We build surface-mount gas panels for chip-making tools. We need a passive flow block (a substrate) that links two components in one gas stick and also gives that stick a bypass to the one next door. Valves, filters and flow controllers screw down onto it from above and do all the switching. We'd use about 1,500 a year. This is a premium product: purity and tightness come before price.

The neighbours fix the pattern. The back plate has two tapped M4 holes 49.1 mm apart, left to right. From the midpoint between them, two ports (B and C) sit 17.75 mm to the right, B 7 mm behind the line and C 7 mm in front. The bypass port (A) sits 17.75 mm to the left, 7 mm behind. All three are 1.125 inch ports for W-type metal seals: 4.6 mm opening, 7.8 mm recess, and a raised sealing ring 5.4 mm across with its crest 0.8 mm below the face. Each component has two M4 screws, 21.8 mm apart left to right with the port midway, reaching 4 mm into the block. The top face must sit 15 mm above the plate, level with the next blocks, with nothing standing proud. There's room for 70 x 27 mm, centred on the plate holes.

It sees vacuum to 10 bar, with dry nitrogen, argon, hydrogen, chlorine and hydrogen bromide, at -10 to 80 °C, plus a 120 °C bake-out. I want a margin of four on yield at full pressure. 50 standard litres of nitrogen a minute at 3 bar gauge should get between any two ports for under 0.2 bar. Keep the gas volume under 1.5 cm³ so it purges quickly, wetted surfaces smoother than Ra 0.2 µm, and helium leakage below 1e-9 std cm³/s. Components get swapped on the panel with new soft stainless gaskets, while the block stays put and has to seal again.

The designer's answer:

**What the panel asks of the block**

Gas pressure is a small load. At 10 bar (1 MPa) a 5.2 mm closure carries only 21 N. The heavy load is seating the gaskets. Assuming a 1.9 mm gasket, each ring sinks in until it bears on a band about 0.65 mm wide, or 11 mm². At an estimated 800 MPa in the hardened gasket that is 8.8 kN a port, or 4.4 kN a screw. So the threads and sealing rings need strength, and the passages need cleanliness, low volume and few joints.

**Decisions**

1. **One solid block.** Two small blocks joined by a welded tube would save steel. But that takes two welds in the gas path, and they can pull the two top faces out of level. One block puts all three ports on a single lapped face. It measures 63.5 x 24 x 15 mm, which leaves 1.1 mm of steel outside the end threads and outside the seal recesses.

2. **B to C: a vee of two slanted legs.** A cross bore from the front face would also join these ports, but its entry needs a welded closure, one more place to leak. Two legs drilled through the port mouths need none.
   - Each leg leans 35° from upright, and they meet 11.2 mm below the top. The floor left is 2.3 mm.
   - At 30°, aimed through the same point of each mouth, the vee would leave only about 0.2 mm of floor. At 45° a tool aimed the same way would cut the sealing land.
   - The legs are 3.2 mm in diameter. A 4.6 mm leg at 35° is 5.6 mm wide at the mouth, and the sealing land starts at 5.15 mm.

3. **B to A: a long bore from the right end.** A vee over 35.5 mm would lean about 61°, and a 3.2 mm tool would be 6.6 mm wide at the mouth, straight through the sealing ring. Instead, a 4.6 mm bore runs 11 mm below the top, under the screw holes. Upright 4.6 mm bores drop to it from A and B, and a ball-shaped elbow ends it under A. The bore keeps 2.6 mm of steel under the core holes and 1.7 mm above the underside.

4. **A flat plug, welded right through.** A screwed plug needs a seal and traps gas in its thread. A pressed ball leaves a crevice at its contact line. The plug here is 1.5 mm thick and 5.18 mm in diameter, in a 5.2 mm seat. Its nose is bevelled to 4.6 mm, so it ends at the bore's edge. The weld is specified 1.8 mm deep and 0.8 mm wide at the root, centred on a 4.9 mm circle. It therefore spans radius 2.05 to 2.85 mm and takes in the whole joint, which lies between 2.3 and 2.6 mm.

5. **The stub stays empty.** Between bore B and the plug, 10.2 mm of bore is blind, about 170 mm³. A spigot on the plug would fill it but leave a long narrow gap that purges worse than an open bore.

6. **Hard beads from hard bar.** Both pieces are 316L stainless, vacuum melted and remelted for few inclusions. The body's bar is lightly cold drawn to a yield of at least 450 MPa and is not annealed afterwards. A bead in that bar should bear about 930 MPa by estimate, against 800 MPa from the gasket. A bead of annealed bar would flatten before the gasket did. The bead has a 0.4 mm radius, and 0.02 mm is lapped off its crest to leave a land 0.25 mm wide.

7. **Threads with room below.** The core holes are 3.3 mm and 6.1 mm deep: 4 mm of full thread, 1.05 mm for the tap's lead and 1.05 mm of room. At 4.4 kN over about 40 mm² (π x 4 x 4 x 0.8) the thread sees 110 MPa in shear, against about 260 MPa at yield.

8. **Mounting with float.** The 4.5 mm holes give an M4 screw 0.25 mm of play all round, so the block can settle under its components before it is tightened. The counterbores are 7.8 mm wide and 7 mm deep, which puts a 4 mm head 3 mm below the top. The nearest gas passage, a slanted leg, stays about 1.8 mm away.

**Making 1,500 a year without pores**

Castings and sintered parts risk pores that leak or hold gas, so both pieces are cut from wrought bar.

- **Body, outside and ports:** milled from above, then turned over. The ports and screw holes share a set-up, which holds their positions to each other.
- **Long bore:** gun drilled in line with the plug's seat, then honed. This needs a straight entry from one end.
- **Slanted legs and elbow:** five-axis milling and drilling through the port mouths, so the tools must pass inside the sealing ring.
- **Passages:** abrasive flow while the long bore is still open, with the beads masked.
- **Top and crests:** lapped. The top is the gasket's stop, so crest depth sets the squeeze.
- **Plug:** turned, with its faced side towards the gas and grinding stock on the outer face.
- **Bought parts:** none. The gaskets, component screws and mounting screws belong to the panel.

**Closing the block**

1. Inspect the crossings, then electropolish and wash body and plug apart.
2. Push the plug into its seat, bevel first.
3. Laser weld without filler, with argon on both sides.
4. Cap the ports and grind the end flush.
5. Electropolish briefly, passivate, clean and bake.
6. Blank two ports and helium test through the third.
7. Cover the ports and bag the block.

**Check against the brief**

- **Ports, screws and plate holes:** met, at the given positions.
- **Height and room:** met. 15 mm high and 63.5 x 24 mm in plan, with nothing proud.
- **Margin of four at 10 bar:** met for the gas load. The thinnest outer wall round the passages, 1.4 mm under the seat, sees about 1 x 2.6 / 1.4 = 1.9 MPa. The weld sees about 1 MPa (21 N over π x 4.6 x 1.5). Even annealed 316L yields at about 170 MPa. The threads, which the gaskets load far more than the gas does, keep a margin of only about 2.4 (260 / 110), and the beads about 1.2 (930 / 800). Both miss four if it is to cover seating as well as gas. That stays open until the buyer says which is meant: if both, the panel needs gaskets far softer than stainless ones, bearing at no more than about 230 MPa (930 / 4), which would relieve the threads enough too.
- **Flow loss under 0.2 bar:** to be tested. The legs run at about 28 m/s (0.23 l/s at pressure through 8 mm²), a dynamic head of 1.8 kPa. Six heads from C to A make 0.11 bar. A 2.5 mm leg would make about 0.29 bar.
- **Gas volume under 1.5 cm³:** met, at about 1.3 cm³: long bore 0.80, upright bores 0.24, legs 0.16, mouths 0.04, elbow and crossings 0.04.
- **Gases and temperature:** met while the gases stay dry; damp chlorine or hydrogen bromide would pit the steel. The block's passages are bare 316L, with no polymer, plating or grease.
- **Ra under 0.2 µm:** to be tested. The specification is 0.13 µm. The weld's root can't be honed and gets only the last short electropolish, so it is the doubtful spot. Cut open a trial weld and measure it before release; if it is too rough, the weld settings or that electropolish must change.
- **Helium leakage:** to be tested, on every block.
- **Sealing again after a swap:** to be tested. Measure the crests on the first block after one gasket has been seated. A scratched bead means a new block.
- **Cost:** not costed.

Three limits remain. The stub relies on cycles of purge and vacuum. The whole bypass is a dead leg while the valve over A is shut. And the given screw pattern takes only components whose port lies in line with two of their screws.

design.py (build123d, millimetres) builds the pieces and their assembly, and ends with product, the parts list, where each made piece names the folder of its shop programs. Its other words: bodies: what moves as one, the first standing still; joins: how the copies of a body hold; order: each copy with the way it comes from, and how far; stands: false if it is held, hung or bolted down; mounted: what a wall, door or bench holds; part_of: the larger machine; yearly: how many are made in a year; spec: the ratings, loads, sizes and flows of such a product.

FILE: design.py
"""Two-path bypass substrate for a 1.125 inch surface-mount gas stick with W-seals."""
from math import cos, radians, tan

from build123d import *


LENGTH, WIDTH, HEIGHT = 63.5, 24, 15
EDGE = 0.2  # chamfer on the outer edges
RIM = 0.1  # chamfer on the mouths of recesses and counterbores

STICK_PITCH, PORT_PITCH = 35.5, 14
BORE_D = 4.6
SEAL_D, SEAL_DEPTH, GROOVE_R = 7.8, 1.4, 0.3
BEAD_R, BEAD_DEPTH, BEAD_FLANK = 0.4, 0.8, 45
BEAD_LAP = 0.02  # lapped off the crest, which leaves a sealing land 0.25 wide
MOUTH_DEPTH = 1.5

# Component screws: surface mount 1.125, two M4 across each port. They reach THREAD_DEPTH into the block at most.
SCREW_PITCH = 21.8
THREAD_D, THREAD_PITCH, THREAD_DEPTH = 4, 0.7, 4
CORE_D = 3.3
TAP_LEAD = 1.5 * THREAD_PITCH
TAP_DEPTH = THREAD_DEPTH + TAP_LEAD  # the tap's lead runs on below the full thread
CORE_DEPTH = TAP_DEPTH + TAP_LEAD

# Mounting holes for ISO 4762 M4 screws into the back plate
MOUNT_PITCH, MOUNT_D, MOUNT_CHAMFER = 49.1, 4.5, 0.3
HEAD_D = 7.8
HEAD_DEPTH = 7

# Passages: a vee from C into the upright bore of B, and a long bore from there to A
VEE_D, VEE_ANGLE, VEE_DEPTH = 3.2, 35, 11.2
VEE_OVERRUN = 0.7
BYPASS_DEPTH = 11
POINT_ANGLE = 118  # of the drills for the legs and the plug's seat

# The plug shuts the entry of the long bore. It fills its bevelled seat to the bore's edge.
SEAT_D, PLUG_T = 5.2, 1.5
PLUG_PLAY = 0.02  # close fit for a weld without filler
WELD_DEPTH, WELD_ROOT = 1.8, 0.8  # deeper than the plug and wider than the bevel, so no gap stays unfused

PORT_A = Vector(-STICK_PITCH / 2, PORT_PITCH / 2, HEIGHT)
PORT_B = Vector(STICK_PITCH / 2, PORT_PITCH / 2, HEIGHT)
PORT_C = Vector(STICK_PITCH / 2, -PORT_PITCH / 2, HEIGHT)
PORTS = [PORT_A, PORT_B, PORT_C]
SCREWS = [port + (side * SCREW_PITCH / 2, 0, 0) for port in PORTS for side in (-1, 1)]
MOUNTS = [Vector(side * MOUNT_PITCH / 2, 0, HEIGHT) for side in (-1, 1)]
ELBOW = PORT_A - (0, 0, BYPASS_DEPTH)
ENTRY = Vector(LENGTH / 2, ELBOW.Y, ELBOW.Z)
APEX = Vector(PORT_B.X, 0, HEIGHT - VEE_DEPTH)
BYPASS_LENGTH = ENTRY.X - ELBOW.X
LEG_LENGTH = VEE_DEPTH / cos(radians(VEE_ANGLE))
BEAD_CENTRE = (BORE_D / 2 + BEAD_R, BEAD_LAP - BEAD_DEPTH - BEAD_R)
PLUG_D = SEAT_D - PLUG_PLAY
POINT_SLOPE = 1 / tan(radians(POINT_ANGLE / 2))
PLUG_BEVEL = POINT_SLOPE * (PLUG_D - BORE_D) / 2
SEAT_DEPTH = PLUG_T - POINT_SLOPE * (SEAT_D - BORE_D) / 2
WELD_D = (BORE_D + SEAT_D) / 2
ON_BASE = (Align.CENTER, Align.CENTER, Align.MIN)


def seal_recess():
    """The room of one W-seal port below z = 0: mouth, bead, relief groove and centring wall."""
    bore, wall = BORE_D / 2, SEAL_D / 2
    with BuildPart() as recess:
        with BuildSketch(Plane.XZ):
            with BuildLine():
                bead = CenterArc(BEAD_CENTRE, BEAD_R, 180, -90 - BEAD_FLANK)
                groove = CenterArc((wall - GROOVE_R, GROOVE_R - SEAL_DEPTH), GROOVE_R, 0, -90 - BEAD_FLANK)
                Line(bead @ 1, groove @ 1)
                Polyline(groove @ 0, (wall, -RIM), (wall + RIM, 0), (0, 0),
                         (0, -MOUTH_DEPTH), (bore, -MOUTH_DEPTH), bead @ 0)
            make_face()
            Rectangle(wall, BEAD_DEPTH, align=(Align.MIN, Align.MAX))  # the bead's land
        revolve(axis=Axis.Z)
    return recess.part


def vee_leg():
    """The room of one leg along z, with the apex of the vee at z = 0."""
    radius = VEE_D / 2
    with BuildPart() as leg:
        with BuildSketch(Plane.XZ):
            Polygon((0, LEG_LENGTH), (0, -VEE_OVERRUN - POINT_SLOPE * radius), (radius, -VEE_OVERRUN),
                    (radius, LEG_LENGTH), align=None)
        revolve(axis=Axis.Z)
    return leg.part


def make_body():
    recess, leg = seal_recess(), vee_leg()
    with BuildPart() as body:
        Box(LENGTH, WIDTH, HEIGHT, align=ON_BASE)
        chamfer(body.edges(), EDGE)

        # Seal ports
        with Locations(*PORTS):
            add(recess, mode=Mode.SUBTRACT)

        # Bypass: long bore with the plug's seat, two upright bores, and a round elbow under A
        with Locations(Plane(ENTRY, x_dir=(0, 1, 0), z_dir=(1, 0, 0))):
            CounterBoreHole(BORE_D / 2, SEAT_D / 2, SEAT_DEPTH, BYPASS_LENGTH)
            with Locations((0, 0, -SEAT_DEPTH)):
                CounterSinkHole(BORE_D / 2, SEAT_D / 2, PLUG_T, POINT_ANGLE)
        with Locations(PORT_A, PORT_B):
            Hole(BORE_D / 2, BYPASS_DEPTH)
        with Locations(ELBOW):
            Sphere(BORE_D / 2, mode=Mode.SUBTRACT)

        # Main path: two slanted legs
        with Locations(*(Location(APEX, (side * VEE_ANGLE, 0, 0)) for side in (-1, 1))):
            add(leg, mode=Mode.SUBTRACT)

        # Blind M4 threads over flat-bottomed core holes
        with Locations(*SCREWS):
            CounterBoreHole(CORE_D / 2, THREAD_D / 2, TAP_DEPTH, CORE_DEPTH)

        # Mounting holes, chamfered at the mouth and under the screw's head
        with Locations(*MOUNTS):
            CounterSinkHole(HEAD_D / 2, HEAD_D / 2 + RIM, HEAD_DEPTH, 90)
            with Locations((0, 0, -HEAD_DEPTH)):
                CounterSinkHole(MOUNT_D / 2, MOUNT_D / 2 + MOUNT_CHAMFER, HEIGHT, 90)
    return body.part


def make_plug():
    """The wetted face lies on z = 0."""
    with BuildPart() as plug:
        Cone(BORE_D / 2, PLUG_D / 2, PLUG_BEVEL, align=ON_BASE)
        extrude(plug.faces().sort_by(Axis.Z)[-1], PLUG_T - PLUG_BEVEL)
    return plug.part


if __name__ == "__main__":
    assembly = Compound(children=[
        Location((0, 0, 0)) * make_body(),  # Body-1
        Location(ENTRY - (PLUG_T, 0, 0), (0, 90, 0)) * make_plug(),  # Plug-1
    ])

MATERIAL = "stainless steel 316L"
BODY_YIELD = 450  # MPa at least: lightly cold-drawn bar, so the beads are harder than the annealed gaskets
WORKING_BAR = 10  # as the valves that it carries
WETTED_RA = 0.13  # micrometres, in the passages and on the beads
HELIUM_LEAK = 1e-9  # std cm3/s at most, tested on every finished block
IN_A, IN_B, IN_C = (list(port - (0, 0, SEAL_DEPTH)) for port in PORTS)

product = {
    "name": "Two-path bypass gas stick substrate",
    "yearly": 1500,
    "part_of": "surface-mount gas panel",
    "stands": False,
    "mounted": ["Body-1"],  # by two M4 screws of the panel, which also brings the gaskets
    "pieces": {
        "Body": {"folder": "body", "material": MATERIAL, "finish": "stainless"},
        "Plug": {"folder": "plug", "material": MATERIAL, "finish": "stainless"},
    },
    "bodies": {"block": ["Body-1", "Plug-1"]},
    "joins": [["Plug-1", "Body-1", "weld"]],  # laser, fused right through, argon on both sides, ground flush
    "order": [{"put": ["Body-1"]}, {"put": ["Plug-1"], "from": [1, 0, 0], "travel": 10}],
    "spec": {
        "size": [LENGTH, WIDTH, HEIGHT],
        "grams": 160,
        "mates": [*(["Body-1", "surface mount 1.125 base", list(port), [0, 0, 1]] for port in PORTS), ["Body-1", "M4"]],
        "wetted": ["Body-1", "Plug-1"],
        "vacuum": ["Body-1", "Plug-1"],
        "meets": ["N2", "Ar", "H2", "Cl2", "HBr"],
        "bar": WORKING_BAR,
        "range_c": [-10, 80],
        "bake_c": 120,
        "ra_um": WETTED_RA,
        "body_yield_mpa": BODY_YIELD,
        "helium_leak": HELIUM_LEAK,
        "weld": {"circle": WELD_D, "depth": WELD_DEPTH, "root_width": WELD_ROOT},
        "screw_reach": THREAD_DEPTH,
        "loads": [{"in": "Body-1", "bar": WORKING_BAR}],
        "flows": [
            {"of": "nitrogen", "bar": WORKING_BAR, "in": IN_C, "out": IN_B, "bore": VEE_D},
            {"of": "nitrogen", "bar": WORKING_BAR, "in": IN_B, "out": IN_A, "bore": BORE_D},
        ],
    },
}
